**Background**

A vehicle test team measures braking, speed holding and driver-assistance functions on production cars. The same pedal strokes must be repeated precisely, while a safety driver stays in the seat. The team needs a pedal actuation robot that works the brake and the accelerator. It must move from car to car without alterations to the vehicle. About 40 a year are needed.

**Goals**

- Brake: 750 N held continuously, 140 mm stroke, 600 mm/s.
- Accelerator: 200 N held continuously, 110 mm stroke, 450 mm/s.
- Pedal position resolved to 0.1 mm from switch-on, without a homing run.
- The driver can press either pedal further at any time, through its whole stroke.
- When power is lost or the stop button is pressed, both pedals return to rest without power.
- Life of 500,000 full brake strokes.

**Constraints**

- It stands on the floor in front of the driver's seat and is held by the two front M10 seat-rail bolts, 360 to 460 mm apart. The seat stays in.
- The pedals' connection points lie 565 to 595 mm ahead of those bolts at rest, about 175 mm (brake) and 150 mm (accelerator) above the floor. The pedals' centres are 100 to 170 mm apart.
- The brake pad is up to 65 mm high and 20 mm thick. The accelerator is held by its arm, 8 mm thick and 15 to 22 mm wide.
- At most 650 mm wide and 300 mm high in every setting and position.
- At most 15 kg, since one person lifts it in.
- Settings for a new car are made by hand or with ordinary keys.
- Supply is 48 V DC from a separate control case, which also holds the amplifiers and the stop relay.
- Car interior, 0 to 40 °C, with dust and wet shoes.

## Design

**1. What the pedals ask of the frame**

The brake's 750 N decides the structure. Its line passes about 243 mm above the seat bolts' grip at rest and up to 265 mm during the stroke, so it tips the robot back with 182 to 199 N m. The accelerator's 200 N loads the frame far less. Release without power and the driver's override matter as much as force, so they shape the drive and the rod from the start.

**2. Cranks and rods, not linear actuators**

A linear actuator in line with the pedal needs 140 mm of travel, another 140 mm for the override, and some 200 mm for nut, bearings, motor and joints. That is 480 of the 565 mm between bolts and pedal, with the frame still to come. I put a rotary drive low in front of the seat and let an upright crank push a rod.

The crank radius is 145 mm. The brake swings 67°, a chord of 2 × 145 × sin 33.5° = 160 mm. The accelerator swings 52°, which gives 127 mm. The highest point in the swing is about 268 mm above the floor.

**3. Two drums that slide on one plate**

With fixed drives the rods would have to splay to suit each car, which uses up the ball joints' tilt and loads the drives sideways. So each drive slides along a 500 × 130 × 15 mm cross plate of 6061 whose rear long edges are bevelled at 45°. Blocks above and hooks below reach over the bevels. Clamp levers lock the top.

Full brake force tips the drum about the plate's top edge: 750 N × up to 90 mm = 68 N m, or about 0.5 kN on the lower hook. Two M5 screws hold it. Pockets 11 mm deep lighten the plate. Slots in the plate let the two side brackets stand 334 to 482 mm apart.

**4. Seat forks of hard plate**

Each bracket stands on a fork that slips round its seat bolt. In the middle setting the nearer fork takes 54% of the 182 N m at rest, 99 N m. Its 22 × 10 mm section has a modulus of 367 mm³, so it sees 270 MPa. With the brake drive fully outward and the bolts 460 mm apart the share is 73%; of the full 199 N m that is 145 N m, or about 395 MPa. If the seat bolt sits further back than the slot's root, the prongs alone carry this: 145 N m on 11 × 10² / 6 = 183 mm³ is about 790 MPa. Ordinary structural steel would bend. The forks are 450 HB wear plate, which yields at about 1,200 MPa. At 8 mm thick the prongs could see about 1,240 MPa, which is past yield. But laser-cut plate doesn't endure 790 MPa at each of 500,000 strokes, so the prongs must become wider.

The forks take up 10 mm of the seat bolts' thread. So the robot comes with M10 bolts 10 mm longer than the car's, of the same pitch and strength class.

**5. Flat motor and strain wave gear**

| | Brake | Accelerator |
|---|---|---|
| Pedal torque | 750 × 0.145 = 109 N m | 200 × 0.145 = 29 N m |
| Return spring, crank square to rod | 30 N m | 16 N m |
| Motor × ratio × 0.75 | 2.35 × 80 × 0.75 = 141 N m | 1.25 × 50 × 0.75 = 47 N m |
| Crank speed | 335°/s | 240°/s |
| Slowest speed along the rod | about 665 mm/s | about 520 mm/s |

A planetary gear with 5 arcminutes of play would lose 0.2 mm at the pedal, twice the resolution asked. A strain wave set avoids that and is short enough to share a drum with a frameless motor.

The rod pushes 44 mm ahead of the brake's output bearing, a tilting moment of 33 N m. One crossed-roller bearing, 60 × 76 × 8 mm, takes it in a single row. The accelerator has a 50 × 66 × 8 mm one. The circular spline's rim centres both halves of the drive: a carrier holds one part of its width, the housing the other.

**6. A spring that turns the gear back**

I estimate 21 N m to turn the brake's gear back. At the pedal that is 145 N, more than a pedal's own spring can be trusted to give near rest. So each drive has a flat spiral spring between output flange and housing side.

The brake's strip is 15 × 3.8 mm and 1.1 m long, so its rate is 12.9 N m/rad. Wound to 24.5 N m, it reaches 39.5 N m at full stroke, or 6M/bt² = about 1,095 MPa. With its coils bearing on one another I estimate 22 N m at rest, 30 N m where the crank stands square to its rod, and up to 1,210 MPa at the worst spot. There is no holding brake. In the control case, resistors across the dead motor slow the return. The cranks land on polyurethane buffers.

**7. Telescopic rods**

A hardened 8 mm shaft slides in a 22 mm tube. Its bronze piston bears on the tube's plug when the robot pushes. When the driver presses further it draws away, by up to 182 − 7 − 7 − 8 = 160 mm. Two M10 threads set the rod from 435 to 485 mm.

**8. Pedal clamps**

The brake's plate has two bars behind the pad, on M5 screws 80 mm apart. The ball stud enters from the side, so 750 N × 16 mm = 12 N m bends its M8 root at about 450 MPa. That calls for class 10.9, and even so it won't last: each full-force stroke loads the thread by ±225 MPa about its mean, and M8 endures about ±50 MPa. The ball needs a thicker pin held at both ends. The accelerator clamp has two sloped hooks that wedge the arm onto its back bars.

**9. Sensing and wiring**

One board in each drum reads a ring magnet on the rotor and a small magnet on the output. The output magnet rides on a rod that passes through the hollow rotor shaft. Fourteen bits at 145 mm are 0.06 mm. Three 2.5 mm² motor leads end in a 35 A socket; the brake draws 23 A rated and 29 A peak from the 48 V supply. Signals have a socket of their own. The leads hang in loops in the rear pocket, and both sockets are nutted from outside, so the lid comes off without them.

**Making, at 40 a year**

- Plate, brackets, housings, covers and clamps: milled 6061, anodised. This volume does not justify casting patterns. Gear and bearing seats that must run true are turned in one chucking.
- Cranks: milled 7075. Output flanges and rotor shafts: turned 7075.
- Forks, clamp rings and bearing retainers: laser-cut and countersunk.
- Rod parts: turned stainless bar and drawn tube, with a bronze piston; the shaft is hardened and ground.
- Return springs: coiled strip, hardened and phosphated.
- Bought: motors, gear sets, bearings, seals, magnets, sockets, rod ends, ball joints, buffers, knobs, levers and screws.

**Assembly and service**

1. Build output bearing, seal and flange into the gear cover. Put in the wound spring and close it with the carrier.
2. Fit the flexspline and mesh the circular spline in the open.
3. Fit main bearing, stator, rotor and wave generator in the housing.
4. Join the halves while turning the rotor slowly.
5. Add encoder rod, magnet, board and lid, then buffers and crank.
6. Screw the forks to the brackets and the brackets to the plate. Hang the drives on it, fit the rods and tighten the star knobs.

A rod comes off by its star knob, and the encoder board is reached by taking off the lid or rear cover.

**Check against the brief**

- Brake 750 N: to be tested. It needs about 139 N m of 140 rated, which is no real margin, and it rests on gear losses of a quarter and on the spring's estimated torque. The motor's heat at standstill in a closed drum at 40 °C and the gear's rating for this lasting load have still to be worked out. The longer motors must bring the margin.
- Accelerator 200 N: to be tested for the same reasons, about 45 of 46 N m.
- Strokes: met, about 158 and 126 mm forward.
- Speeds: met as drawn, 665 and 520 mm/s at the slowest point. The longer motors must keep 4,500 and 2,000 rpm at 48 V.
- Resolution 0.1 mm without homing: missed. It is 0.06 mm while the robot works the pedal, but no sensor reads the rod's slide while the driver presses further. Before release each rod must carry an absolute sensor along its slide. Its type, its place on the telescopic rod and a lead that follows the crank have still to be worked out.
- Override: met, 160 mm on both rods.
- Return without power: missed as drawn, for want of margin. The brake's spring gives about 22 N m at rest against an estimated 21 N m of gear drag, the accelerator's 11 against 10, with the pedals' springs as help. I expect 0.8 s, and up to 2 s in the cold. One newton metre over an estimate is too little for a pedal that must let go: neither drive may be delivered until its spring has wider strip and a longer motor to wind it, sized on the drag measured at 0 °C with that motor in. This costs mass and width.
- 500,000 brake strokes: missed as drawn at full force, since the ball stud and the fork prongs tire first. With those changed, to be tested. I estimate about a million for the spring.
- Seat bolts 360 to 460 mm apart: met, 334 to 482 mm.
- Pedal distance and spacing: met, about 557 to 600 mm ahead and 70 to 190 mm apart even with the bolts at 360 mm. Pedal height: met, the rods end about 177 and 150 mm above the floor.
- No alterations to the car: nothing is drilled, but two seat bolts are exchanged. The test team has still to agree to that.
- Brake pad: met, 75 mm clear between screws and 23 mm thickness. Accelerator arm: met, 13 to 24 mm wide at 8 mm thick.
- Width: met as drawn, 573 mm with brackets and drives fully outward. The cables' plugs and the longer drives must share the remaining 77 mm. Height: met, 268 mm.
- Mass: estimated at 11 to 13 kg as drawn, to be weighed with the longer motors, wider springs and rod sensors in.
- Hand settings: met, with levers, star knobs, hex keys and spanners. 48 V supply: met, both motors are wound for it. Dust and wet shoes: sealed drums, to be tested.

Weak spots, all still open:

- If a motor plug is pulled, the crank returns unbraked; buffer, pin and gear then need a look. The plug must lock in its socket.
- A released drive pushed at the front of its drum cocks on its short lips. It has to be pushed at the clamp block, which must be marked so.
- Driving an uncoupled brake crank onto its far stop sets the spring by about a degree. That stop must move closer to the end of the 67° swing.

The model does not yet show the changes required above: it still has the narrower springs, the shorter motors, the M8 ball stud, the narrow prongs and the distant brake stop, and it lacks the rod sensors, the longer seat bolts, the motor plugs' locks and the marks on the clamp blocks.

design.py (build123d, millimetres) builds the pieces and their assembly, and ends with product, the parts list, where each made piece names the folder of its shop programs. Part 1 of 3:

FILE: design.py
"""Two-axis pedal robot: two rotary drives on a cross plate push the brake and the accelerator through telescopic rods."""
import math
from types import SimpleNamespace as Sizes

from build123d import *


# ---------------------------------------------------------------- threads and fits
PITCH = {3: 0.5, 4: 0.7, 5: 0.8, 6: 1, 8: 1.25, 10: 1.5, 12: 1.75}
TAP_DRILL = {3: 2.5, 4: 3.3, 5: 4.2, 6: 5, 8: 6.8, 10: 8.5, 12: 10.2}
CLEARANCE = {3: 3.4, 4: 4.5, 5: 5.5, 6: 6.6}
HEAD_D = {3: 5.5, 4: 7, 5: 8.5, 6: 10}
HEX_KEY = {3: 2.5, 4: 3, 5: 4, 6: 5}
COUNTERSINK = 2.24  # ISO 10642 head, in thread diameters
TAP_RUNOUT = 2  # pitches of drilled hole under a blind thread
DRILL_POINT = 140
FINE_PITCH, RELIEF_W, RELIEF_DROP = 1, 2, 1.5  # a fine thread runs out in a groove, so wide and so much smaller
LEAD_IN = 0.5
SLIP = 0.04  # comes off spigots, pins and bonded seats
SNUG = 0.01  # comes off the pilots that centre a strain wave set
NIP = 0.3  # a clamping ring stands this far off its face, so that it bears on the bearing

# ---------------------------------------------------------------- cross plate, brackets, forks
PLATE_L, PLATE_H, PLATE_T = 500, 130, 15
PLATE_CORNER, PLATE_CHAMFER = 10, 0.8
DOVETAIL = 7  # 45 degree bevel on both rear long edges
AXIS_Y, AXIS_Z = -75, 102  # both drive axes, level with the middle of the plate
SLOT_ROWS, SLOT_TRAVEL, SLOT_END = 70, 74, 9
SLOT_RECESS_W, SLOT_RECESS_DEPTH = 13, 8
WASHER_T = 1.6  # under the slot screws and the crank pins' nuts
SLOTS = [(sx * (PLATE_L / 2 - SLOT_END - SLOT_TRAVEL / 2), sz * SLOT_ROWS / 2) for sx in (-1, 1) for sz in (-1, 1)]
BACK_POCKET_L, BACK_POCKET_H, BACK_POCKET_DEPTH, BACK_POCKET_R = 96, 98, 11, 10
BACK_POCKET_PITCH, BACK_POCKETS = 102, 3
END_POCKET_L, END_POCKET_H = 74, 40  # between the slot rows
SLIDE_STOP_Y, SLIDE_STOP_THREAD = 4, 11.5  # two screws under the plate keep the drives apart
SLIDE_INWARD = 25

BRACKET_T = 16
BRACKET_X = (15, 451)
FORK_T = 10
FORK_W, FORK_FRONT, FORK_BACK, FORK_R = 22, 29, 154, 3
FORK_SLOT_W, FORK_SLOT_FROM = 11, 100  # ISO 273 for the M10 bolt of a seat rail; the pedals' reaction pushes the slot's root onto it
FORK_SCREWS, FORK_THREAD = (40, 60), 12  # well ahead of the heel, where the fork bends most
BRACKET_TOP, BRACKET_STEP, FOOT_FRONT, HEEL_BACK, SPINE_BACK = 174, 26, 31, 88, 62
BRACKET_BACK = [(HEEL_BACK, FORK_T), (HEEL_BACK, 35), (SPINE_BACK, 45), (SPINE_BACK, 121), (32, BRACKET_TOP)]
NOSE_REACH, NOSE_PLAY = 6, 1.5  # the bracket's nose reaches over the plate's bevel
BRACKET_R, BRACKET_CHAMFER, WINDOW_R, WINDOW_BACK = 3.5, 0.8, 3.5, 53
WINDOWS = [(39, 58, WINDOW_BACK), (77, 95, WINDOW_BACK), (114, 138, 42)]  # bottom, top, back of the top edge
WINDOW_FRONT, BRACKET_THREAD = 29, 9.5
BRACKET_SCREW_ZS = (AXIS_Z - SLOT_ROWS / 2, AXIS_Z + SLOT_ROWS / 2)

# ---------------------------------------------------------------- drums (own frame: X to the plate, Y up, Z along the axis from the crank side)
DRUM_R, DRUM_BACK = 70, -AXIS_Y
RIM_CHAMFER, REAR_CHAMFER = 5, 1.5
COVER_SCREW_R, CORNER_SCREW = 63, (68, 51)
COVER_BORE_D, COVER_BORE_DEPTH, REAR_BORE_DEPTH = 9.5, 4, 1
WALL, RIB, POCKET_R, CORNER_BLOCK = 3, 10, 5.5, (57, 45)
COVER_POCKET_R, MOTOR_TUBE_R, BOARD_ROOM_R = 4.4, 53.5, 58
SEAL_W, ROLLER_Z, ROLLER_W, ROLLER_SECTION = 8, 10, 8, 8
CORD, GROOVE_W, GROOVE_DEPTH, GROOVE_LAND, GROOVE_R = 1.5, 2.2, 1.15, 0.8, 4  # face seals of the grease room and the motor room
CLAMP_RING_T, LOCK_RING_T, LOCK_RELIEF, RING_SCREWS, RING_THREAD = 3, 4, 1.5, 6, 6.5
RING_Z = ROLLER_Z + ROLLER_W
RING_FACE, SEAT_END, LOCK_END = RING_Z - NIP, RING_Z - LEAD_IN, RING_Z + LOCK_RING_T
SPANNER_NOTCH_W, SPANNER_NOTCH_DEPTH = 4, 1.5
STRIP_MODULUS, TANG_BEND_R, HOOK_BEND_R = 206000, 6, 5.5  # the return springs' strip, and the middle of its bends at the ends
SPRING_PLAY, NECK_GAP, CHAMBER_GAP = 0.5, 1, 1  # round the coils
TANG_BEND, HOOK_BEND, TANG_NOSE_R, HOOK_NOSE_R = 118, 105, 3.6, 3.5  # both ends of a spring are bent past square round their slot's nose, so that they can't pull out
TANG_L, TANG_SLOT_W, TANG_SLOT_R = 0.5, 4.5, 1  # the spring's inner end, in the output flange
HOOK_END_L, HOOK_SLOT_W = 1.5, 6.2  # its outer end, in the chamber's wall
SPRING_Z = LOCK_END + SPRING_PLAY
SPLINE_LIP_W, PILOT_RING_W, PILOT_GAP, PILOT_LEAD_IN = 2.5, 3, 0.2, 0.3  # the two seats on the circular spline's rim
CARRIER_SEAT_T, CARRIER_FOOT_T, CARRIER_THREAD, HOOK_LOBE_D = 7, 4, 9.5, 11  # the carriers of the circular splines
WEB_T, WEB_HUB_D, WEB_HUB_T = 3.5, 66, 7
MAIN_BEARING, NOSE_BEARING = (20, 32, 7), (10, 19, 5)  # 6804 and 6800, sealed on both sides
NOSE_SEAT, NOSE_JOURNAL = 19.02, 9.99  # the nose bearing is bonded in the flange, and the shaft slides into it
BEARING_LIP_D, BEARING_LIP_T, BEARING_BOSS_D, NOSE_RELIEF_D = 28, 1.5, 52, 16
RETAINER_D, RETAINER_ROOM_D, RETAINER_T, RETAINER_SCREW_R, RETAINER_THREAD = 48, 49, 3, 19.5, 5.5
STATOR_D, STATOR_BORE, END_TURN, END_TURN_D, STATOR_STEP_D = 100, 65, 5, 94, 96
ROTOR_D, ROTOR_BORE, ROTOR_COLLAR_D, SHAFT_SHOULDER_D = 64, 54, 58, 23
GENERATOR_BORE, KEY_W, KEY_L, KEYWAY_DEPTH = 14, 5, 8, 3  # DIN 6885
SHAFT_THREAD, SHAFT_RELIEF, SHAFT_NUT_H, SHAFT_BORE, SHAFT_RECESS_D, SHAFT_RECESS_DEPTH = 12, 1.5, 6, 5, 16, 10
RING_MAGNET, AXIS_MAGNET, AXIS_MAGNET_SEAT, MAGNET_H, SENSOR_GAP, RING_SENSOR_R = (44, 24), 6, 6.05, 2.5, 1, 23
ENCODER_ROD_D, ENCODER_SEAT, ENCODER_ROD_IN, CUP_D, CUP_L = 4, 4.03, 8, 9, 8.5  # bright bar, bonded in a reamed seat
STANDOFF_H, STANDOFF_R, STANDOFF_THREAD = 7, 53.5, 7
BOARD_R, BOARD_EDGE, BOARD_T, BOARD_HOLE = 57, 20, 1.6, 3.2
SIGNAL_PLUG_Y, SENSOR_PLUG_Y = 26, -24  # on the board's straight edge
FRONT_RIBS = (90, 150, 210, 270)
POWER_SOCKET, SIGNAL_SOCKET = Sizes(at=(58, -24), thread=20, nut=24), Sizes(at=(58, 24), thread=16, nut=19)  # M20 and M16 x 1.5
SOCKET_FLAT, SOCKET_PLAY, SOCKET_REACH, SOCKET_THREAD_L, SOCKET_NUT_H = 1, 0.1, 12, 9, 3  # a flat in a D-hole keeps each socket from turning
LID_T, LID_CHAMFER, LID_SCREW_R, LID_CORNER_SCREW, LID_THREAD = 3.5, 2, 64.5, (65, 51), 8
LID_DOME_H, LID_DOME_WALL, LID_DOME_EDGE = 9, 2, 36  # over the encoder board
REAR_COVER_T, REAR_WALL = 14, 4.5
CLAMP_SCREW_X = 64.5  # lever studs above, hook screws below
LEVER_THREAD, HOOK_THREAD = 13.5, 12.5


def polar(radius, angle):
    return radius * math.cos(math.radians(angle)), radius * math.sin(math.radians(angle))


def ring_of(radius, count, start=0):
    return [polar(radius, start + k * 360 / count) for k in range(count)]


def both_sides(x, y):
    return [(x, y), (x, -y)]


def drive(**given):
    """A drive's sizes, with the levels that follow from them."""
    d = Sizes(**given)
    d.panel = d.end + d.back
    d.panel_inside = d.panel - d.panel_t
    d.cover_screws = d.bosses + both_sides(*CORNER_SCREW)
    d.roller_od = d.roller_d + 2 * ROLLER_SECTION
    d.land_d, d.shoulder_d, d.lock_thread = d.roller_d + 5, d.roller_d + 11, d.roller_d - 2
    d.ring_screws = ring_of(d.roller_od / 2 + 3, RING_SCREWS)

    d.first_coil, d.last_coil = d.neck_d / 2 + NECK_GAP + d.strip_t / 2, d.chamber_d / 2 - CHAMBER_GAP - d.strip_t / 2
    d.coil_step = (d.last_coil - d.first_coil) / d.quarters
    d.coils = [d.first_coil + (k + 0.5) * d.coil_step for k in range(d.quarters)]  # radii of the quarter turns
    d.tang = Pos(d.first_coil - TANG_BEND_R, -d.coil_step / 2) * Rot(0, 0, TANG_BEND - 90) * Pos(-TANG_L, TANG_BEND_R)  # its tip in the crank's frame, X along it
    d.tang_slot = d.tang * Pos(0, (TANG_SLOT_W - d.strip_t) / 2)
    d.hook_turn = d.lean - 90 * d.quarters

    d.flex_z = SPRING_Z + d.strip_w + SPRING_PLAY
    d.pilot_end = d.flex_z + d.flex_boss_t - 0.2
    d.nose_z = d.pilot_end - NOSE_BEARING[2]
    d.gear_end = d.flex_z + d.gear_l
    d.spline_z, d.hub_z = d.gear_end - d.spline_t, d.gear_end - d.hub_l
    d.spline_grip = d.spline_t - d.spline_screw - 0.2
    d.lip_d, d.lip_end = d.gear_d + 2 * SPLINE_LIP_W, d.spline_z + d.lip_h
    d.mouth_z, d.o_ring_z = d.lip_end + PILOT_GAP, d.lip_end + GROOVE_DEPTH
    d.chamber_top, d.spline_screws = d.spline_z - CARRIER_SEAT_T, ring_of(d.spline_circle / 2, 12)
    d.flex_screws = ring_of(d.flex_circle / 2, d.flex_count, round(math.degrees(math.atan2(d.tang_slot.position.Y, d.tang_slot.position.X)), 1) + 180 / d.flex_count)

    d.bulkhead_z = d.gear_end + 1
    d.motor_floor, d.bearing_z = d.bulkhead_z + WEB_T, d.bulkhead_z + RETAINER_T
    d.retainer_face = d.bearing_z + NIP
    d.lip_z = d.bearing_z + MAIN_BEARING[2]
    d.boss_z = d.lip_z + BEARING_LIP_T
    d.stack_z = d.motor_floor + 1 + END_TURN
    d.rim_z = d.stack_z + d.stack
    d.board_z = d.rim_z + STANDOFF_H
    d.magnet_z = d.board_z - SENSOR_GAP - MAGNET_H
    d.thread_z, d.seat_z, d.collar_z, d.shaft_end = d.pilot_end + 0.5, d.hub_z + NIP, d.rim_z + 0.5, d.magnet_z + MAGNET_H
    d.nut_z = d.hub_z - SHAFT_NUT_H
    d.key_z = (d.hub_z + d.bearing_z) / 2
    d.rod_z = d.nose_z - 1 - ENCODER_ROD_IN
    d.rod_l = d.magnet_z - 0.5 - d.rod_z
    return d


STANDOFFS = [polar(STANDOFF_R, a) for a in FRONT_RIBS]
TOP_SCREWS = both_sides(33, 63)  # of the accelerator's covers
LOBES = ring_of(61.3, 6, 299)  # of the brake's spring chamber, between the housing's bosses: five for screws, the last for the spring's hook
BRAKE = drive(
    x=282, cover=32, end=92, back=LID_T, crank_gap=4, lean=-24.5, seal_d=80, bosses=ring_of(COVER_SCREW_R, 6, 30), cover_thread=13.5,
    stops=[polar(52, 201)], stop_d=7, levers=(20, 80), hook_z=41, block_l=100, tip=162, slots=(57, 108),
    panel_t=LID_T, roller_d=60, stack=15, ribs=STANDOFFS, stop_in=12, stop_thread=7.1, dowel=(25, 0), gear_block=(57, 31.5),
    cover_floor=6, cover_core=58, cover_ribs=ring_of(COVER_SCREW_R, 6, 30)[1:] + LOBES[:2] + LOBES[3:], cover_rib=12, cover_blocks=[(25, 26.5), (57, -38)],
    carrier_bore=92, carrier_screws=LOBES[:-1],
    strip_w=15, strip_t=3.8, quarters=17, neck_d=56.5, chamber_d=108, preload=24.5,  # return spring: wound to 24.5 N m, it gives 22 at rest and 39 at full stroke
    gear_d=110, gear_l=22, spline_t=9, spline_circle=100, spline_screw=4, cup_d=82, hub_l=11, lip_h=3.5,  # flat strain wave set size 32
    flex_boss_d=52, flex_boss_t=3, flex_bore=32, flex_circle=42, flex_count=12, flex_screw=5, flex_thread=10.5)
ACCEL = drive(
    x=90, cover=14, end=70, back=REAR_COVER_T, crank_gap=2, lean=-19.5, seal_d=68, bosses=both_sides(-56, 32) + TOP_SCREWS, cover_thread=11.5,
    stops=[polar(52, 146.2), polar(72, 51.7)], stop_d=5, levers=(41,), hook_z=42, block_l=82, tip=166, slots=(64, 110),
    panel_t=WALL, roller_d=50, stack=8, ribs=STANDOFFS + TOP_SCREWS, stop_in=8, stop_thread=6, dowel=(0, 19), gear_block=CORNER_BLOCK,
    cover_floor=6, cover_core=56, cover_ribs=STANDOFFS[1:3], cover_rib=RIB, cover_blocks=both_sides(28, 45),
    carrier_bore=66, carrier_screws=ring_of(51.5, 6, 43),
    strip_w=9, strip_t=3.5, quarters=17, neck_d=42, chamber_d=90, preload=13,  # return spring: wound to 13 N m, it gives 11 at rest and 19 at full stroke
    gear_d=85, gear_l=17, spline_t=7, spline_circle=75, spline_screw=3, cup_d=64, hub_l=7.5, lip_h=2.5,  # flat strain wave set size 25
    flex_boss_d=40, flex_boss_t=2.5, flex_bore=24, flex_circle=32, flex_count=8, flex_screw=4, flex_thread=9)
CARRIER_SPIGOT_H, SCREW_LOBE_D, CLAMP_RING_ROOM_D = 3, 10.4, 92  # brake drive
FLOOR_POCKET_R, FLOOR_POCKET_W, FLOOR_POCKETS = 49, 9, ((63, 120), (219, 168))  # under the brake's spring, between rest pin and stop: start and sweep
CARRIER_D, CARRIER_FOOT_D = 95, 114  # accelerator drive
RETAINER_SCREWS = ring_of(RETAINER_SCREW_R, 3)
LID_SCREWS = [polar(LID_SCREW_R, a) for a in FRONT_RIBS] + both_sides(*LID_CORNER_SCREW)
REAR_BOSSES = both_sides(*polar(COVER_SCREW_R, FRONT_RIBS[1])) + TOP_SCREWS
REAR_SCREWS = REAR_BOSSES + both_sides(*CORNER_SCREW)
STOP_SLEEVE_L, STOP_SLEEVE_BORE, STOP_SHOULDER_L, STOP_THREAD_L = 19, 4.2, 25, 5  # the stops stand deep in counterbores, which take the knock
REST_PIN_R, REST_PIN_ANGLE, REST_PIN_D, REST_PIN_SEAT, REST_PIN_IN = 55.5, 45, 10, 9.96, 16  # the brake's spring holds its crank on this pin, behind the arm
REST_PIN = polar(REST_PIN_R, REST_PIN_ANGLE)
BRAKE_BUFFER_D, ACCEL_BUFFER_D, BUFFER_L, BUFFER_GRIP = 16, 10, 10, 0.2  # stretched over the two rear stops

# ---------------------------------------------------------------- dovetail clamps (own frame: X along the plate, Y from its front face, Z away from the drum)
BLOCK_FRONT, BLOCK_BACK, BLOCK_T, HOOK_T, HOOK_L = -20, 2, 13, 8, 80
LIP_BACK, LIP_INSET, LIP_PLAY, LIP_GRIP, LIP_R = 19, 12, 0.5, 6, 3.2  # the lip lies on the plate's bevel
HEEL_W, HEEL_H = 4, 0.5  # the top block rocks on its heel, so the lever presses the lip down
HOOK_SCREW_PITCH, HOOK_GRIP = 36, 5
PLATE_DROP, LIP_FRONT = DRUM_R - PLATE_H / 2, LIP_PLAY + LIP_R
LIP_ROOT, LIP_TIP = (PLATE_T - DOVETAIL - LIP_PLAY, LIP_PLAY - PLATE_DROP), (PLATE_T - DOVETAIL + LIP_GRIP, -PLATE_DROP - LIP_GRIP)
LEVER_TURNS = (262, 306, 104)  # where the three handles point

# ---------------------------------------------------------------- cranks (own frame: the arm along Y, Z = 0 the face toward the drum)
CRANK_R, CRANK_T, HUB_D = 145, 12, 72
ARM_ROOT_W, ARM_TIP_W, ARM_TIP_R, ARM_ROOT_R, CRANK_CHAMFER = 38, 34, 5, 10, 0.8
ARM_SLOT_W, ARM_SLOT_L = 16, 36
HUB_BORE, HUB_BORE_D = 32, 9
HUB_PILOT_D, HUB_PILOT_H, HUB_PILOT_ROOM, HUB_GRIP, HUB_THREAD = 38, 3, 3.2, 5, 12.5
HUB_SCREWS = ring_of(25, 6, 30)
HUB_RECESS_DEPTH = 28  # the hub's bore runs on into the flange
NEST_D, NEST_DEPTH = 20, 6.5  # the brake's buffer nests in the back of its arm
NEST = tuple(a + b for a, b in zip(polar(REST_PIN_R, REST_PIN_ANGLE - BRAKE.lean), polar((NEST_D - BRAKE_BUFFER_D) / 2, REST_PIN_ANGLE - BRAKE.lean - 90)))
SPIGOT_D, SPIGOT_H, SPIGOT_ROOM, SPIGOT_THREAD = 20, 4, 4.5, 13.5  # accelerator hub
DOWEL_D, DOWEL_L, DOWEL_IN, DOWEL_ROOM = 8, 14, 8, 7  # carries the torque, shut in between flange and crank
PIN_D, PIN_COLLAR_D, PIN_COLLAR_L, PIN_NECK_D, PIN_NECK_L, PIN_GROOVE = 12, 21, 6, 16, 1.5, (-3, -2)
PIN_THREAD, PIN_NUT_END, PIN_KNOB_END, PIN_JOURNAL_END = 8, 22, -59, -36
PIN_SHANK_END, PIN_ROOT_D, PIN_RELIEF = CRANK_T - 0.5, 6.2, 2
BALL_D, BALL_W, EYE_D, EYE_W, EYE_SHANK = 22.2, 16, 30, 12, 54  # ISO 12240-4 series K, size 12
BALL_OFFSET = PIN_COLLAR_L + BALL_W / 2
COLLAR_D, COLLAR_L, COLLAR_CONE, COLLAR_BORE = 23, 18, 4, 12.1
KNOB_D, KNOB_LOBES, KNOB_HUB_L, KNOB_L, KNOB_TURNS = 40, 5, 8, 17, (62, 28)

# ---------------------------------------------------------------- push rods (own frame: Z along the rod from the upper ball)
ROD_L, ROD_D = 435, 22
BRAKE_ROD, ACCEL_ROD = (7.5, 2), (11.8, -2)  # slope and splay
SLEEVE_AT, SLEEVE_L, STUD_D = 21, 80, 10
SLEEVE_RECESS_D, SLEEVE_RECESS_DEPTH = 16, 1.5
SLEEVE_EYE_THREAD, SLEEVE_DRILLED, STUD_L, STUD_IN, STUD_LEAST = 35, 39, 100, 42, 12
ADJUSTER_AF, ADJUSTER_L = 17, 53
NUT_H = 8.4
PLUG_AT, PLUG_FLANGE, PLUG_CHAMFER, TUBE_L = 180, 3, 1, 182
PLUG_L, FITTING_SPIGOT, TUBE_WALL, TUBE_THREAD = 10, 7, 2.5, 18  # M18 x 1 at both ends
PLUG_STUD, PLUG_ROOT_D, PLUG_RELIEF = 19.5, 7.8, 2.5  # the plug screws into the adjuster, which leaves the tube free for the whole brake stroke
PLUG_RECESS_D, PLUG_RECESS_DEPTH = 13, 6  # the piston bears on the rim round it
FITTING_AF, FITTING_HEAD, FITTING_MOUTH = 20, 8, 8.5
BUSH_D, BUSH_L, BUSH_SEAT, WIPER_BORE, WIPER_CORD = 10, 12, 13.8, 7.8, 1.2
PISTON_D, PISTON_L, PISTON_THREAD = 16.6, 8, 6
SHAFT_D, SHAFT_FIT = 8, 7.95
SHAFT_TOP_THREAD, SHAFT_END_THREAD = 7.5, 14
LINK_L, LINK_BALL_D, LINK_STUD_AT, LINK_STUD_L = 34, 13, 16, 10  # angle ball joint M8
BOOT_AT = 1.5
TUBE_AT = PLUG_AT + PLUG_FLANGE
FITTING_AT = TUBE_AT + TUBE_L
PISTON_AT = PLUG_AT + PLUG_L
SHAFT_AT = PISTON_AT + PISTON_L - SHAFT_TOP_THREAD
SHAFT_L = ROD_L - LINK_L + SHAFT_END_THREAD - SHAFT_AT
SHAFT_GROUND_END, SHAFT_ROOT_D = SHAFT_L - SHAFT_END_THREAD - 2, 4.6
OVERRIDE = FITTING_AT - FITTING_SPIGOT - PISTON_AT - PISTON_L
STUD_THREAD, STUD_COUNTERSINK = LINK_STUD_L + 1.5, 9

# ---------------------------------------------------------------- pedal clamps (own frame: X across the pedal, Z along it, the pedal toward -Y)
PAD_W, PAD_H, PAD_T, PAD_R, PAD_CHAMFER, PAD_TILT = 80, 110, 14, 3, 1, 21
PAD_STUD_Z = 9  # the two side threads lie above and below the middle
PAD_SLOT_X, PAD_SLOT_Z, PAD_SLOT_TRAVEL = (12.5, 21.5, 30.5), 35.5, 19
PAD_POCKET_W, PAD_POCKET_H, PAD_POCKET_DEPTH, PAD_POCKET_R = 28, 29, 5, 4.5  # room for the screw heads
BAR_W, BAR_T, BAR_L, BAR_R, BAR_SCREW_PITCH, BAR_Z = 11, 8, 94, 3, 80, 4
GRIP_H, GRIP_BACK, GRIP_FRONT, GRIP_BAR, GRIP_TIP, GRIP_TIP_T = 40, 6.5, -8.5, 8, -18, 3
GRIP_BOSS_H, GRIP_BOSS_CHAMFER, GRIP_R, GRIP_POSE = 22, 2.5, 3.2, (-36, 5, -3)
GRIP_RIDGE_W, GRIP_RIDGE_H = 3.5, 1
GRIP_SCREW_Y, GRIP_SCREW_Z, GRIP_GAP = 2.5, 15.5, 5
SET_SCREW_L = 4  # locks the ball stud
GRIP_BODY = Sizes(boss=8, boss_r=1, slope=11, bar=32.5, throat=15, tip=(17, 25), set_screw=7.5)  # from the stud face
GRIP_JAW = Sizes(boss=15, boss_r=2, slope=17, bar=24.5, throat=17, tip=(19, 27), set_screw=7.5)


# ================================================================ features
def section(points, plane=Plane.XZ):
    """A closed outline through points."""
    with BuildSketch(plane) as outline:
        with BuildLine():
            Polyline(*points, close=True)
        make_face()
    return outline.sketch


def steps(*lengths, bore=0):
    """Half section of a turned body through (diameter, z) points, closed along its bore."""
    return section([(bore / 2, lengths[0][1]), *((d / 2, z) for d, z in lengths), (bore / 2, lengths[-1][1])])


def point_length(diameter):
    return diameter / 2 / math.tan(math.radians(DRILL_POINT / 2))


def cut_holes(places, *lengths):
    """Round holes through (diameter, depth) points, down the -Z of each place."""
    with BuildPart(mode=Mode.PRIVATE) as cutter:
        revolve(section([(0, 0), *((d / 2, -z) for d, z in lengths)]), Axis.Z)
    add([place * cutter.part for place in places], mode=Mode.SUBTRACT)


def plain_holes(places, diameter, depth):
    cut_holes(places, (diameter, 0), (diameter, depth), (0, depth))


def tapped_holes(places, size, depth):
    drill, floor = TAP_DRILL[size], depth + TAP_RUNOUT * PITCH[size]
    cut_holes(places, (size, 0), (size, depth), (drill, depth), (drill, floor), (0, floor + point_length(drill)))


def reamed_holes(places, diameter, depth):
    drill = round(diameter - 0.2, 1)
    cut_holes(places, (diameter, 0), (diameter, depth), (drill, depth), (drill, depth + 1), (0, depth + 1 + point_length(drill)))


def counterbored_holes(places, size, bore, depth, through):
    cut_holes(places, (bore, 0), (bore, depth), (CLEARANCE[size], depth), (CLEARANCE[size], through), (0, through))


def countersunk_holes(places, size, through):
    head, hole = COUNTERSINK * size, CLEARANCE[size]
    cut_holes(places, (head, 0), (hole, (head - hole) / 2), (hole, through), (0, through))


def facing(way, *origins):
    """Places on a face that looks that way."""
    return [Plane(origin, z_dir=way).location for origin in origins]


def on_top(points, z):
    return [Pos(x, y, z) for x, y in points]


def underneath(points, z):
    return [Pos(x, y, z) * Rot(180, 0, 0) for x, y in points]


def hexagon(across_flats, bottom, top, chamfered=(True, True)):
    """A hexagon prism with its corners turned off at 30 degrees."""
    corner = across_flats / math.cos(math.radians(30)) + 0.2
    drop = (corner - across_flats) / 2 * math.tan(math.radians(30))
    with BuildPart(mode=Mode.PRIVATE) as prism:
        with BuildSketch(Plane.XY.offset(bottom)):
            RegularPolygon(across_flats / 2, 6, major_radius=False)
        extrude(amount=top - bottom)
        low = [(across_flats - 0.2, bottom), (corner, bottom + drop)] if chamfered[0] else [(corner, bottom)]
        high = [(corner, top - drop), (across_flats - 0.2, top)] if chamfered[1] else [(corner, top)]
        revolve(steps(*low, *high), Axis.Z, mode=Mode.INTERSECT)
    return prism.part


def corners(outline):
    """The vertices at which an outline turns a corner."""
    def turns(vertex):
        before, after = [edge % end for edge in outline.edges() for end in (0, 1) if (edge @ end - vertex.center()).length < 0.001]
        return abs(before.dot(after)) < 0.999
    return outline.vertices().filter_by(turns)


def hex_socket(across_flats, top, depth):
    with BuildSketch(Plane.XY.offset(top), mode=Mode.PRIVATE) as socket:
        RegularPolygon(across_flats / 2, 6, major_radius=False)
    extrude(socket.sketch, -depth, mode=Mode.SUBTRACT)


# ================================================================ frame
def slide_stop_xs():
    reach = HOOK_L / 2 - LIP_INSET + SLIDE_INWARD + HEAD_D[4] / 2
    return ACCEL.x + ACCEL.hook_z + reach, BRAKE.x + BRAKE.hook_z - reach


def make_cross_plate():
    with BuildPart() as plate:
        Box(PLATE_L, PLATE_T, PLATE_H, align=(Align.CENTER, Align.MIN, Align.CENTER))
        chamfer(plate.edges().filter_by(Axis.X).group_by(Axis.Y)[-1], DOVETAIL)
        with BuildSketch(Plane.XZ) as outline:
            Rectangle(PLATE_L, PLATE_H)
            chamfer(outline.vertices(), PLATE_CORNER)
        extrude(amount=-PLATE_T, mode=Mode.INTERSECT)
        for width, depth in ((SLOT_RECESS_W, SLOT_RECESS_DEPTH), (CLEARANCE[6], PLATE_T)):
            with BuildSketch(Plane.XZ):
                with Locations(*SLOTS):
                    SlotCenterToCenter(SLOT_TRAVEL, width)
            extrude(amount=-depth, mode=Mode.SUBTRACT)
        chamfer(plate.edges().group_by(Axis.Y)[0], PLATE_CHAMFER)
        with BuildSketch(Plane.XZ.offset(-PLATE_T)):
            with GridLocations(BACK_POCKET_PITCH, 0, BACK_POCKETS, 1):
                RectangleRounded(BACK_POCKET_L, BACK_POCKET_H, BACK_POCKET_R)
            with GridLocations(2 * SLOTS[-1][0], 0, 2, 1):
                RectangleRounded(END_POCKET_L, END_POCKET_H, BACK_POCKET_R)
        extrude(amount=BACK_POCKET_DEPTH, mode=Mode.SUBTRACT)
        tapped_holes(underneath([(x - PLATE_L / 2, SLIDE_STOP_Y) for x in slide_stop_xs()], -PLATE_H / 2), 4, SLIDE_STOP_THREAD)
    return plate.part


def make_side_bracket():
    nose_y, root_z = PLATE_T - NOSE_REACH, AXIS_Z + PLATE_H / 2 - DOVETAIL + NOSE_PLAY
    front = [(nose_y, BRACKET_TOP), (nose_y, root_z + NOSE_REACH), (PLATE_T, root_z), (PLATE_T, BRACKET_STEP), (FOOT_FRONT, BRACKET_STEP), (FOOT_FRONT, FORK_T)]
    with BuildPart() as bracket:
        with BuildSketch(Plane.YZ) as side:
            Polygon(*BRACKET_BACK, *front, align=None)
            fillet(side.vertices().filter_by(lambda v: v.Y > FORK_T), BRACKET_R)
            for bottom, upper, back in WINDOWS:
                window = section([(WINDOW_FRONT, bottom), (WINDOW_BACK, bottom), (back, upper), (WINDOW_FRONT, upper)], Plane.XY)
                add(window.face().fillet_2d(WINDOW_R, window.vertices()), mode=Mode.SUBTRACT)
        extrude(amount=BRACKET_T / 2, both=True)
        chamfer(bracket.edges().group_by(Axis.X)[0] + bracket.edges().group_by(Axis.X)[-1], BRACKET_CHAMFER)
        tapped_holes(facing((0, -1, 0), *[(0, PLATE_T, z) for z in BRACKET_SCREW_ZS]), 6, BRACKET_THREAD)
        tapped_holes(underneath([(0, y) for y in FORK_SCREWS], FORK_T), 6, FORK_THREAD)
    return bracket.part


def make_seat_fork():
    with BuildPart() as fork:
        with BuildSketch() as outline:
            with Locations((0, FORK_FRONT)):
                Rectangle(FORK_W, FORK_BACK - FORK_FRONT, align=(Align.CENTER, Align.MIN))
            fillet(outline.vertices().group_by(Axis.Y)[0], FORK_R)
            with Locations((0, FORK_BACK)):
                SlotOverall(2 * (FORK_BACK - FORK_SLOT_FROM), FORK_SLOT_W, rotation=90, mode=Mode.SUBTRACT)
            fillet(outline.vertices().group_by(Axis.Y)[-1], 1)
        extrude(amount=FORK_T)
        countersunk_holes(underneath([(0, y) for y in FORK_SCREWS], 0), 6, FORK_T)
    return fork.part


def dovetail_block(length, thickness, heel):
    """A bar on the drum whose lip reaches over the plate's edge onto its bevel."""
    sole = [(BLOCK_FRONT + HEEL_W, 0), (BLOCK_FRONT + HEEL_W, HEEL_H), (LIP_FRONT, HEEL_H)] if heel else [(LIP_FRONT, 0)]
    profile = [(BLOCK_FRONT, 0), *sole, (LIP_FRONT, LIP_ROOT[1]), LIP_ROOT, LIP_TIP,
               (LIP_BACK, LIP_TIP[1]), (LIP_BACK, thickness - LIP_BACK + BLOCK_BACK), (BLOCK_BACK, thickness), (BLOCK_FRONT, thickness)]
    with BuildPart(mode=Mode.PRIVATE) as block:
        extrude(section(profile, Plane.YZ), length / 2, both=True)
        with BuildSketch() as plan:
            with Locations((0, BLOCK_FRONT)):
                Rectangle(length, LIP_PLAY - BLOCK_FRONT, align=(Align.CENTER, Align.MIN))
                Rectangle(length - 2 * LIP_INSET, LIP_BACK - BLOCK_FRONT, align=(Align.CENTER, Align.MIN))
            fillet(plan.vertices().filter_by(lambda v: abs(v.Y - LIP_PLAY) < 0.01 and abs(v.X) < length / 2 - 1), LIP_R)
        extrude(amount=2 * BLOCK_T, both=True, mode=Mode.INTERSECT)
    return block.part


def lever_holes(d):
    return [(z - d.block_l / 2, CLAMP_SCREW_X - DRUM_BACK) for z in d.levers]


def top_block(d):
    with BuildPart() as block:
        add(dovetail_block(d.block_l, BLOCK_T, heel=True))
        plain_holes(on_top(lever_holes(d), BLOCK_T), CLEARANCE[6], BLOCK_T)
    return block.part


def make_brake_clamp_block():
    return top_block(BRAKE)


def make_accelerator_clamp_block():
    return top_block(ACCEL)


HOOK_SCREWS = [(side * HOOK_SCREW_PITCH / 2, CLAMP_SCREW_X - DRUM_BACK) for side in (-1, 1)]


def make_lower_hook():
    with BuildPart() as hook:
        add(dovetail_block(HOOK_L, HOOK_T, heel=False))
        counterbored_holes(on_top(HOOK_SCREWS, HOOK_T), 5, COVER_BORE_D, HOOK_T - HOOK_GRIP, HOOK_T)
    return hook.part


# ================================================================ drums
def drum_outline(inset=0, z=0):
    """Round in front, square toward the plate."""
    with BuildSketch(Plane.XY.offset(z), mode=Mode.PRIVATE) as outline:
        Circle(DRUM_R - inset)
        Rectangle(DRUM_BACK - inset, 2 * (DRUM_R - inset), align=(Align.MIN, Align.CENTER))
    return outline.sketch


def drum_room(z, blocks, bosses=(), core=0, ribs=(), rib=RIB, wall=WALL, radius=POCKET_R):
    """The room inside the wall, less solid rear corners and screw bosses. A core with ribs parts it into pockets."""
    with BuildSketch(Plane.XY.offset(z), mode=Mode.PRIVATE) as room:
        add(drum_outline(wall))
        with Locations(*[(x + DRUM_R / 2, y + math.copysign(DRUM_R / 2, y)) for x, y in blocks]):
            Rectangle(DRUM_R, DRUM_R, mode=Mode.SUBTRACT)
        for x, y in bosses:
            with Locations((x, y)):
                Circle(RIB / 2, mode=Mode.SUBTRACT)
        if core:
            Circle(core, mode=Mode.SUBTRACT)
        for x, y in ribs:
            angle = math.degrees(math.atan2(y, x))
            with Locations(polar(DRUM_R, angle)):
                Rectangle(DRUM_R, rib, rotation=angle, mode=Mode.SUBTRACT)
        fillet(corners(room.sketch_local), radius)
    return room.sketch


def hook_frame(d):
    """At the tip of the spring's hook: X along it, Y toward the flank that it pulls on."""
    return Rot(0, 0, d.hook_turn) * Pos(d.last_coil + HOOK_BEND_R, -d.coil_step / 2) * Rot(0, 0, HOOK_BEND - 90) * Pos(HOOK_END_L, -HOOK_BEND_R)


def hook_slot_end(d):
    return hook_frame(d) * Pos(0, (d.strip_t - HOOK_SLOT_W) / 2)


def spring_chamber(d, z):
    """The return spring's chamber, with the slot for its hook."""
    with BuildSketch(Plane.XY.offset(z), mode=Mode.PRIVATE) as chamber:
        Circle(d.chamber_d / 2)
        with Locations(hook_slot_end(d) * Pos(-HOOK_SLOT_W, 0)):
            SlotCenterToCenter(2 * HOOK_SLOT_W, HOOK_SLOT_W)
        fillet(corners(chamber.sketch_local), HOOK_NOSE_R)
    return chamber.sketch


def chamber_wall(d, z, diameter, screws=()):
    """The outline round the spring's chamber, with a lobe for the hook and one for each screw."""
    with BuildSketch(Plane.XY.offset(z), mode=Mode.PRIVATE) as outline:
        Circle(diameter / 2)
        with Locations(hook_slot_end(d)):
            Circle(HOOK_LOBE_D / 2)
        for place in screws:
            with Locations(place):
                Circle(SCREW_LOBE_D / 2)
        fillet(corners(outline.sketch_local), COVER_POCKET_R if screws else POCKET_R)
    return outline.sketch


def spline_seat(d):
    """The lip that centres the circular spline."""
    return steps((d.gear_d, d.spline_z), (d.gear_d, d.lip_end - PILOT_LEAD_IN), (d.gear_d + 2 * PILOT_LEAD_IN, d.lip_end))


def hook_levels(d):
    return [d.hook_z + x for x, _ in HOOK_SCREWS]


def clamp_places(d, start, end):
    """Where lever studs and hook screws enter between two levels."""
    return [[(CLAMP_SCREW_X, y, z) for z in levels if start < z < end] for y, levels in ((DRUM_R, d.levers), (-DRUM_R, hook_levels(d)))]


def clamp_threads(d, start, end):
    levers, hooks = clamp_places(d, start, end)
    if levers:
        tapped_holes(facing((0, 1, 0), *levers), 6, LEVER_THREAD)
    if hooks:
        tapped_holes(facing((0, -1, 0), *hooks), 5, HOOK_THREAD)


def gear_cover(d, boss, bore):
    """boss: what stands on its gear side; bore: what lies over the bearing's seat."""
    with BuildPart(mode=Mode.PRIVATE) as cover:
        extrude(drum_outline(), d.cover)
        chamfer(cover.edges().group_by(Axis.Z)[0].sort_by(Axis.X)[:-1], RIM_CHAMFER)
        add(boss)
        revolve(steps((d.seal_d + 2 * LEAD_IN, 0), (d.seal_d, LEAD_IN), (d.seal_d, SEAL_W), (d.shoulder_d, SEAL_W), (d.shoulder_d, ROLLER_Z), (d.roller_od, ROLLER_Z),
                      (d.roller_od, RING_FACE - LEAD_IN), (d.roller_od + 2 * LEAD_IN, RING_FACE), *bore), Axis.Z, mode=Mode.SUBTRACT)
        extrude(drum_room(d.cover_floor, d.cover_blocks, core=d.cover_core, ribs=d.cover_ribs, rib=d.cover_rib, radius=COVER_POCKET_R), d.cover - d.cover_floor, mode=Mode.SUBTRACT)
        counterbored_holes(underneath(d.cover_screws, 0), 5, COVER_BORE_D, COVER_BORE_DEPTH, d.cover)
        tapped_holes(on_top(d.ring_screws, RING_FACE), 3, RING_THREAD)
        plain_holes(underneath(d.stops, 0), d.stop_d, d.stop_in)
        tapped_holes(underneath(d.stops, d.stop_in), 4, d.stop_thread)
        clamp_threads(d, 0, d.cover)
    return cover.part


def make_brake_gear_cover():
    """It holds the spring, in a chamber that centres the spline's carrier and is bored in one chucking with the output bearing's seat."""
    d, top = BRAKE, BRAKE.chamber_top
    with BuildPart() as cover:
        wall = extrude(chamber_wall(d, d.cover, d.lip_d, d.carrier_screws), top - d.cover, mode=Mode.PRIVATE)
        add(gear_cover(d, wall, [(CLAMP_RING_ROOM_D, RING_FACE), (CLAMP_RING_ROOM_D, LOCK_END), (d.chamber_d, LOCK_END), (d.chamber_d, top - PILOT_LEAD_IN), (d.chamber_d + 2 * PILOT_LEAD_IN, top)]))
        extrude(spring_chamber(d, SPRING_Z), top - SPRING_Z, mode=Mode.SUBTRACT)
        with BuildSketch(Plane.XY.offset(d.cover_floor)):
            for start, span in FLOOR_POCKETS:
                with BuildLine(mode=Mode.PRIVATE) as arc:
                    CenterArc((0, 0), FLOOR_POCKET_R, start, span)
                SlotArc(arc.edge(), FLOOR_POCKET_W)
        extrude(amount=LOCK_END - d.cover_floor, mode=Mode.SUBTRACT)
        tapped_holes(on_top(d.carrier_screws, top), 4, CARRIER_THREAD)
        reamed_holes(underneath([REST_PIN], 0), REST_PIN_SEAT, REST_PIN_IN)
    return cover.part


def make_accelerator_gear_cover():
    d, register = ACCEL, ACCEL.chamber_d - SNUG
    with BuildPart() as cover:
        boss = revolve(steps((register, d.cover), (register, RING_FACE - LEAD_IN), (register - 2 * LEAD_IN, RING_FACE)), Axis.Z, mode=Mode.PRIVATE)
        add(gear_cover(d, boss, []))
        tapped_holes(on_top(d.carrier_screws, d.cover), 4, CARRIER_THREAD)
    return cover.part


def make_brake_spline_carrier():
    """The brake's spring is wider than its spline's bolt circle, so this ring closes the chamber after the spring and carries the spline."""
    d, spigot, bottom = BRAKE, BRAKE.chamber_d - SNUG, BRAKE.chamber_top - CARRIER_SPIGOT_H
    with BuildPart() as carrier:
        extrude(chamber_wall(d, d.chamber_top, d.lip_d, d.carrier_screws), CARRIER_FOOT_T)
        with BuildSketch(Plane.XY.offset(d.chamber_top)):
            Circle(d.lip_d / 2)
        extrude(amount=d.lip_end - d.chamber_top)
        revolve(steps((spigot - 2 * LEAD_IN, bottom), (spigot, bottom + LEAD_IN), (spigot, d.chamber_top)), Axis.Z)
        revolve(spline_seat(d), Axis.Z, mode=Mode.SUBTRACT)
        plain_holes(on_top([(0, 0)], d.spline_z), d.carrier_bore, d.spline_z - bottom)
        plain_holes(on_top(d.spline_screws, d.spline_z), d.spline_screw, d.spline_z - bottom)
        plain_holes(underneath(d.carrier_screws, d.chamber_top), CLEARANCE[4], CARRIER_FOOT_T)
    return carrier.part


def make_spline_carrier():
    """The accelerator's spring is wider than its spline's bolt circle, so this cup goes on after the spring and carries the spline."""
    d, ceiling = ACCEL, ACCEL.chamber_top
    with BuildPart() as carrier:
        extrude(chamber_wall(d, d.cover, CARRIER_D), d.lip_end - d.cover)
        revolve(steps((CARRIER_FOOT_D, d.cover), (CARRIER_FOOT_D, d.cover + CARRIER_FOOT_T)), Axis.Z)
        revolve(steps((d.chamber_d + 2 * PILOT_LEAD_IN, d.cover), (d.chamber_d, d.cover + PILOT_LEAD_IN), (d.chamber_d, ceiling), (d.carrier_bore, ceiling), (d.carrier_bore, d.spline_z)), Axis.Z, mode=Mode.SUBTRACT)
        extrude(spring_chamber(d, d.cover), SPRING_Z + d.strip_w - d.cover, mode=Mode.SUBTRACT)
        revolve(spline_seat(d), Axis.Z, mode=Mode.SUBTRACT)
        plain_holes(on_top(d.spline_screws, d.spline_z), d.spline_screw, CARRIER_SEAT_T)
        plain_holes(underneath(d.carrier_screws, d.cover), CLEARANCE[4], CARRIER_FOOT_T)
    return carrier.part


def return_spring(d):
    """A flat spiral as it sits at rest, in the crank's frame. The stroke winds it tighter."""
    with BuildPart() as spring:
        with BuildLine() as path:
            strip = PolarLine(d.tang.position, TANG_L, TANG_BEND - 90)
            for radius, angle in [(TANG_BEND_R, -TANG_BEND), *[(coil, -90) for coil in d.coils], (HOOK_BEND_R, HOOK_BEND)]:
                strip = JernArc(strip @ 1, strip % 1, radius, angle)
            Line(strip @ 1, strip @ 1 + HOOK_END_L * (strip % 1))
        with BuildSketch(Plane(d.tang * Plane.YZ.location)):
            Rectangle(d.strip_t, d.strip_w, align=(Align.CENTER, Align.MIN))
        sweep(path=path.wire())
    return spring.part


def make_brake_return_spring():
    return return_spring(BRAKE)


def make_accelerator_return_spring():
    return return_spring(ACCEL)


def gear_room(d, z):
    return drum_room(z, both_sides(*d.gear_block), d.bosses)


def housing(d):
    """A shell with a web. On one side it centres on the circular spline's rim and holds the main bearing, on the other the stator."""
    bearing_d, face, o_ring_d, hub_z = MAIN_BEARING[1], d.retainer_face, d.gear_d + 2 * GROOVE_W, d.bulkhead_z + WEB_HUB_T
    with BuildPart(mode=Mode.PRIVATE) as body:
        extrude(drum_outline(z=d.cover), d.end - d.cover)
        extrude(gear_room(d, d.cover), d.mouth_z - d.cover, mode=Mode.SUBTRACT)
        revolve(steps((o_ring_d, d.mouth_z), (o_ring_d, d.o_ring_z), (d.gear_d + 2 * PILOT_LEAD_IN, d.o_ring_z), (d.gear_d, d.o_ring_z + PILOT_LEAD_IN), (d.gear_d, d.bulkhead_z),
                      (RETAINER_ROOM_D, d.bulkhead_z), (RETAINER_ROOM_D, face), (bearing_d + 2 * LEAD_IN, face), (bearing_d, face + LEAD_IN), (bearing_d, d.lip_z),
                      (BEARING_LIP_D, d.lip_z), (BEARING_LIP_D, d.boss_z), (BEARING_BOSS_D, d.boss_z), (BEARING_BOSS_D, hub_z), (WEB_HUB_D, hub_z), (WEB_HUB_D, d.motor_floor),
                      (STATOR_STEP_D, d.motor_floor), (STATOR_STEP_D, d.stack_z), (STATOR_D, d.stack_z),
                      (STATOR_D, d.rim_z - LEAD_IN), (STATOR_D + 2 * LEAD_IN, d.rim_z), (2 * BOARD_ROOM_R, d.rim_z), (2 * BOARD_ROOM_R, d.end)), Axis.Z, mode=Mode.SUBTRACT)
        extrude(drum_room(d.motor_floor, both_sides(*CORNER_BLOCK), core=MOTOR_TUBE_R, ribs=d.ribs), d.end - d.motor_floor, mode=Mode.SUBTRACT)
        tapped_holes(underneath(d.cover_screws, d.cover), 5, d.cover_thread)
        tapped_holes(underneath(RETAINER_SCREWS, face), 3, RETAINER_THREAD)
        tapped_holes(on_top(STANDOFFS, d.rim_z), 3, STANDOFF_THREAD)
        clamp_threads(d, d.cover, d.end)
    return body.part


def make_brake_housing():
    with BuildPart() as body:
        add(housing(BRAKE))
        tapped_holes(on_top(LID_SCREWS, BRAKE.end), 3, LID_THREAD)
    return body.part


def make_accelerator_housing():
    d = ACCEL
    with BuildPart() as body:
        add(housing(d))
        with BuildSketch(Plane.XY.offset(d.mouth_z)):
            add(gear_room(d, 0))
            Circle(d.gear_d / 2 + PILOT_RING_W, mode=Mode.SUBTRACT)
        extrude(amount=d.bulkhead_z - d.mouth_z, mode=Mode.SUBTRACT)
        tapped_holes(on_top(REAR_SCREWS, d.end), 5, d.cover_thread)
    return body.part


def seal_line(inset):
    """Along the rim of a lid, where it lies on the housing's wall."""
    with BuildSketch(mode=Mode.PRIVATE) as line:
        add(drum_outline(inset))
        fillet(corners(line.sketch_local), GROOVE_R + GROOVE_LAND + GROOVE_W - inset)
    return line.sketch

def flatted(socket, play=0):
    """A panel socket's body, or with play its D-hole."""
    radius = socket.thread / 2 + play
    with BuildSketch(mode=Mode.PRIVATE) as outline:
        Circle(radius)
        with Locations((radius - SOCKET_FLAT, 0)):
            Rectangle(radius, 2 * radius, align=(Align.MIN, Align.CENTER), mode=Mode.SUBTRACT)
    return outline.sketch


def seal_groove_and_sockets(d):
    with BuildSketch(mode=Mode.PRIVATE) as groove:
        add(seal_line(GROOVE_LAND))
        add(seal_line(GROOVE_LAND + GROOVE_W), mode=Mode.SUBTRACT)
    extrude(groove.sketch, GROOVE_DEPTH, mode=Mode.SUBTRACT)
    for socket in (POWER_SOCKET, SIGNAL_SOCKET):
        extrude(Pos(socket.at) * flatted(socket, SOCKET_PLAY), d.back, mode=Mode.SUBTRACT)


def lid_dome(wall):
    with BuildSketch(mode=Mode.PRIVATE) as dome:
        Circle(BOARD_ROOM_R + wall)
        with Locations((LID_DOME_EDGE + wall, 0)):
            Rectangle(DRUM_R, 2 * DRUM_R, align=(Align.MIN, Align.CENTER), mode=Mode.SUBTRACT)
        fillet(corners(dome.sketch_local), POCKET_R + wall)
    return dome.sketch


def make_brake_lid():
    """It covers the housing's whole end."""
    with BuildPart() as lid:
        extrude(drum_outline(), LID_T)
        chamfer(lid.edges().group_by(Axis.Z)[-1].sort_by(Axis.X)[:-1], LID_CHAMFER)
        extrude(lid_dome(LID_DOME_WALL), LID_DOME_H)
        chamfer(lid.edges().group_by(Axis.Z)[-1], REAR_CHAMFER)
        extrude(lid_dome(0), LID_DOME_H - LID_DOME_WALL, mode=Mode.SUBTRACT)
        seal_groove_and_sockets(BRAKE)
        countersunk_holes(on_top(LID_SCREWS, LID_T), 3, LID_T)
    return lid.part


def make_accelerator_rear_cover():
    with BuildPart() as cover:
        extrude(drum_outline(), REAR_COVER_T)
        chamfer(cover.edges().group_by(Axis.Z)[-1].sort_by(Axis.X)[:-1], REAR_CHAMFER)
        extrude(drum_room(0, both_sides(*CORNER_BLOCK), REAR_BOSSES, wall=REAR_WALL), REAR_COVER_T - ACCEL.panel_t, mode=Mode.SUBTRACT)
        seal_groove_and_sockets(ACCEL)
        counterbored_holes(on_top(REAR_SCREWS, REAR_COVER_T), 5, COVER_BORE_D, REAR_BORE_DEPTH, REAR_COVER_T)
    return cover.part


def output_flange(d, pilot_d, pilot_h):
    """Crank pilot, seal land, bearing seat, lock ring thread, the spring's neck and the flexspline's pilot."""
    front, root, nose_d = -d.crank_gap, d.lock_thread - RELIEF_DROP, NOSE_SEAT
    pilot, flex = pilot_d - SLIP, d.flex_bore - SNUG
    thread_end = [] if d is BRAKE else [(d.lock_thread - 1.4, SPRING_Z)]  # the brake's thread is chamfered right down to its neck
    with BuildPart(mode=Mode.PRIVATE) as flange:
        revolve(steps((pilot - 2 * LEAD_IN, front - pilot_h), (pilot, front - pilot_h + LEAD_IN), (pilot, front),
                      (d.land_d - 2 * LEAD_IN, front), (d.land_d, front + LEAD_IN), (d.land_d, ROLLER_Z - 1), (d.land_d - 1, ROLLER_Z),
                      (d.roller_d, ROLLER_Z), (d.roller_d, SEAT_END - LEAD_IN), (d.roller_d - 2 * LEAD_IN, SEAT_END),
                      (root, SEAT_END), (root, SEAT_END + LOCK_RELIEF), (d.lock_thread, SEAT_END + LOCK_RELIEF), (d.lock_thread, LOCK_END - 0.2), *thread_end,
                      (d.neck_d, SPRING_Z), (d.neck_d, d.flex_z), (flex, d.flex_z), (flex, d.pilot_end - LEAD_IN), (flex - 2 * LEAD_IN, d.pilot_end)), Axis.Z)
        with BuildSketch(Plane.XY.offset(SPRING_Z)) as slot:
            Circle(d.neck_d)
            Circle(d.neck_d / 2, mode=Mode.SUBTRACT)
            with Locations(d.tang_slot * Pos(TANG_SLOT_W, 0)):
                SlotCenterToCenter(2 * TANG_SLOT_W, TANG_SLOT_W)
            fillet(corners(slot.sketch_local).sort_by(Axis.Y)[-1], TANG_SLOT_R)
            fillet(corners(slot.sketch_local), TANG_NOSE_R)
        extrude(amount=d.flex_z - SPRING_Z, mode=Mode.SUBTRACT)
        revolve(steps((NOSE_RELIEF_D, d.nose_z - 1), (NOSE_RELIEF_D, d.nose_z), (nose_d, d.nose_z), (nose_d, d.pilot_end - LEAD_IN), (nose_d + 2 * LEAD_IN, d.pilot_end)), Axis.Z, mode=Mode.SUBTRACT)
        reamed_holes(on_top([(0, 0)], d.nose_z - 1), ENCODER_SEAT, ENCODER_ROD_IN)
        reamed_holes(underneath([d.dowel], front), DOWEL_D, DOWEL_IN)
        tapped_holes(on_top(d.flex_screws, d.flex_z), d.flex_screw, d.flex_thread)
    return flange.part


def make_brake_output_flange():
    with BuildPart() as flange:
        add(output_flange(BRAKE, HUB_PILOT_D, HUB_PILOT_H))
        tapped_holes(underneath(HUB_SCREWS, -BRAKE.crank_gap), 5, HUB_THREAD)
        plain_holes(underneath([(0, 0)], -BRAKE.crank_gap - HUB_PILOT_H), HUB_BORE, HUB_RECESS_DEPTH)
    return flange.part


def make_accelerator_output_flange():
    with BuildPart() as flange:
        add(output_flange(ACCEL, SPIGOT_D, SPIGOT_H))
        tapped_holes(underneath([(0, 0)], -ACCEL.crank_gap - SPIGOT_H), 6, SPIGOT_THREAD)
    return flange.part


def clamp_ring_d(d):
    return d.roller_od + 15


def clamp_ring(d):
    with BuildPart() as ring:
        revolve(steps((clamp_ring_d(d), 0), (clamp_ring_d(d), CLAMP_RING_T), bore=d.shoulder_d), Axis.Z)
        countersunk_holes(on_top(d.ring_screws, CLAMP_RING_T), 3, CLAMP_RING_T)
    return ring.part


def make_brake_clamp_ring():
    return clamp_ring(BRAKE)


def make_accelerator_clamp_ring():
    return clamp_ring(ACCEL)


def lock_ring(d):
    with BuildPart() as ring:
        revolve(steps((d.land_d, 0), (d.land_d, LOCK_RING_T), bore=d.lock_thread), Axis.Z)
        with Locations((0, 0, LOCK_RING_T)):
            Box(2 * d.land_d, SPANNER_NOTCH_W, 2 * SPANNER_NOTCH_DEPTH, mode=Mode.SUBTRACT)
    return ring.part


def make_brake_lock_ring():
    return lock_ring(BRAKE)


def make_accelerator_lock_ring():
    return lock_ring(ACCEL)


def make_bearing_retainer():
    with BuildPart() as ring:
        revolve(steps((RETAINER_D, 0), (RETAINER_D, RETAINER_T), bore=BEARING_LIP_D), Axis.Z)
        countersunk_holes(on_top(RETAINER_SCREWS, RETAINER_T), 3, RETAINER_T)
    return ring.part


def rotor_shaft(d):
    """Nose journal, nut thread, keyed generator seat, main journal, rotor seat and magnet seat."""
    nose, journal, seat, rotor, magnet = NOSE_JOURNAL, MAIN_BEARING[0], GENERATOR_BORE - SNUG, ROTOR_BORE - SLIP, RING_MAGNET[1] - SLIP
    thread_z, seat_z, journal_z, rotor_z, top = d.thread_z, d.seat_z, d.bearing_z + NIP, d.boss_z + 1, d.shaft_end
    with BuildPart() as shaft:
        revolve(steps((nose - 2 * LEAD_IN, d.nose_z), (nose, d.nose_z + LEAD_IN), (nose, thread_z), (SHAFT_THREAD, thread_z + 1),
                      (SHAFT_THREAD, seat_z - SHAFT_RELIEF), (SHAFT_THREAD - RELIEF_DROP, seat_z - SHAFT_RELIEF), (SHAFT_THREAD - RELIEF_DROP, seat_z),
                      (seat - 2 * LEAD_IN, seat_z), (seat, seat_z + LEAD_IN), (seat, journal_z),
                      (journal - 2 * LEAD_IN, journal_z), (journal, journal_z + LEAD_IN), (journal, d.lip_z),
                      (SHAFT_SHOULDER_D, d.lip_z), (SHAFT_SHOULDER_D, rotor_z), (rotor - 2 * LEAD_IN, rotor_z), (rotor, rotor_z + LEAD_IN),
                      (rotor, d.collar_z), (ROTOR_COLLAR_D, d.collar_z), (ROTOR_COLLAR_D, d.magnet_z),
                      (magnet, d.magnet_z), (magnet, top - LEAD_IN), (magnet - 2 * LEAD_IN, top), bore=SHAFT_BORE), Axis.Z)
        plain_holes(on_top([(0, 0)], top), SHAFT_RECESS_D, SHAFT_RECESS_DEPTH)
        with BuildSketch(Plane.YZ.offset(GENERATOR_BORE / 2 - KEYWAY_DEPTH)):
            with Locations((0, d.key_z)):
                SlotOverall(KEY_L, KEY_W, rotation=90)
        extrude(amount=KEY_W, mode=Mode.SUBTRACT)
    return shaft.part


def make_brake_rotor_shaft():
    return rotor_shaft(BRAKE)


def make_accelerator_rotor_shaft():
    return rotor_shaft(ACCEL)


def encoder_rod(d):
    with BuildPart() as rod:
        Cylinder(ENCODER_ROD_D / 2, d.rod_l, align=(Align.CENTER, Align.CENTER, Align.MIN))
        chamfer(rod.edges().filter_by(GeomType.CIRCLE), LEAD_IN)
    return rod.part


def make_brake_encoder_rod():
    return encoder_rod(BRAKE)


def make_accelerator_encoder_rod():
    return encoder_rod(ACCEL)


def make_magnet_cup():
    with BuildPart() as cup:
        revolve(steps((CUP_D, MAGNET_H - CUP_L), (CUP_D, MAGNET_H), bore=ENCODER_ROD_D), Axis.Z)
        plain_holes(on_top([(0, 0)], MAGNET_H), AXIS_MAGNET_SEAT, MAGNET_H)
    return cup.part


def make_encoder_board():
    with BuildPart() as board:
        with BuildSketch():
            Circle(BOARD_R)
            with Locations((BOARD_EDGE, 0)):
                Rectangle(BOARD_R, 2 * BOARD_R, align=(Align.MIN, Align.CENTER), mode=Mode.SUBTRACT)
        extrude(amount=BOARD_T)
        plain_holes(on_top(STANDOFFS, BOARD_T), BOARD_HOLE, BOARD_T)
    return board.part


def make_stop_sleeve():
    with BuildPart() as sleeve:
        revolve(steps((BRAKE.stop_d - SLIP, 0), (BRAKE.stop_d - SLIP, STOP_SLEEVE_L), bore=STOP_SLEEVE_BORE), Axis.Z)
    return sleeve.part


# ================================================================ cranks
def crank(d):
    with BuildPart(mode=Mode.PRIVATE) as arm:
        with BuildSketch() as outline:
            Polygon((ARM_ROOT_W / 2, 0), (ARM_TIP_W / 2, d.tip), (-ARM_TIP_W / 2, d.tip), (-ARM_ROOT_W / 2, 0), align=None)
            Circle(HUB_D / 2)
            fillet(outline.vertices().group_by(Axis.Y)[-1], ARM_TIP_R)
            fillet(outline.vertices().filter_by(lambda v: 1 < v.Y < HUB_D / 2), ARM_ROOT_R)
            with Locations(*[(0, y) for y in d.slots]):
                SlotOverall(ARM_SLOT_L, ARM_SLOT_W, rotation=90, mode=Mode.SUBTRACT)
        extrude(amount=-CRANK_T)
        chamfer(arm.edges().group_by(Axis.Z)[0] + arm.edges().group_by(Axis.Z)[-1], CRANK_CHAMFER)
        cut_holes(underneath([(0, CRANK_R)], -CRANK_T), (PIN_D + 2 * LEAD_IN, 0), (PIN_D, LEAD_IN), (PIN_D, CRANK_T), (0, CRANK_T))
        reamed_holes(on_top([d.dowel], 0), DOWEL_D, DOWEL_ROOM)
    return arm.part
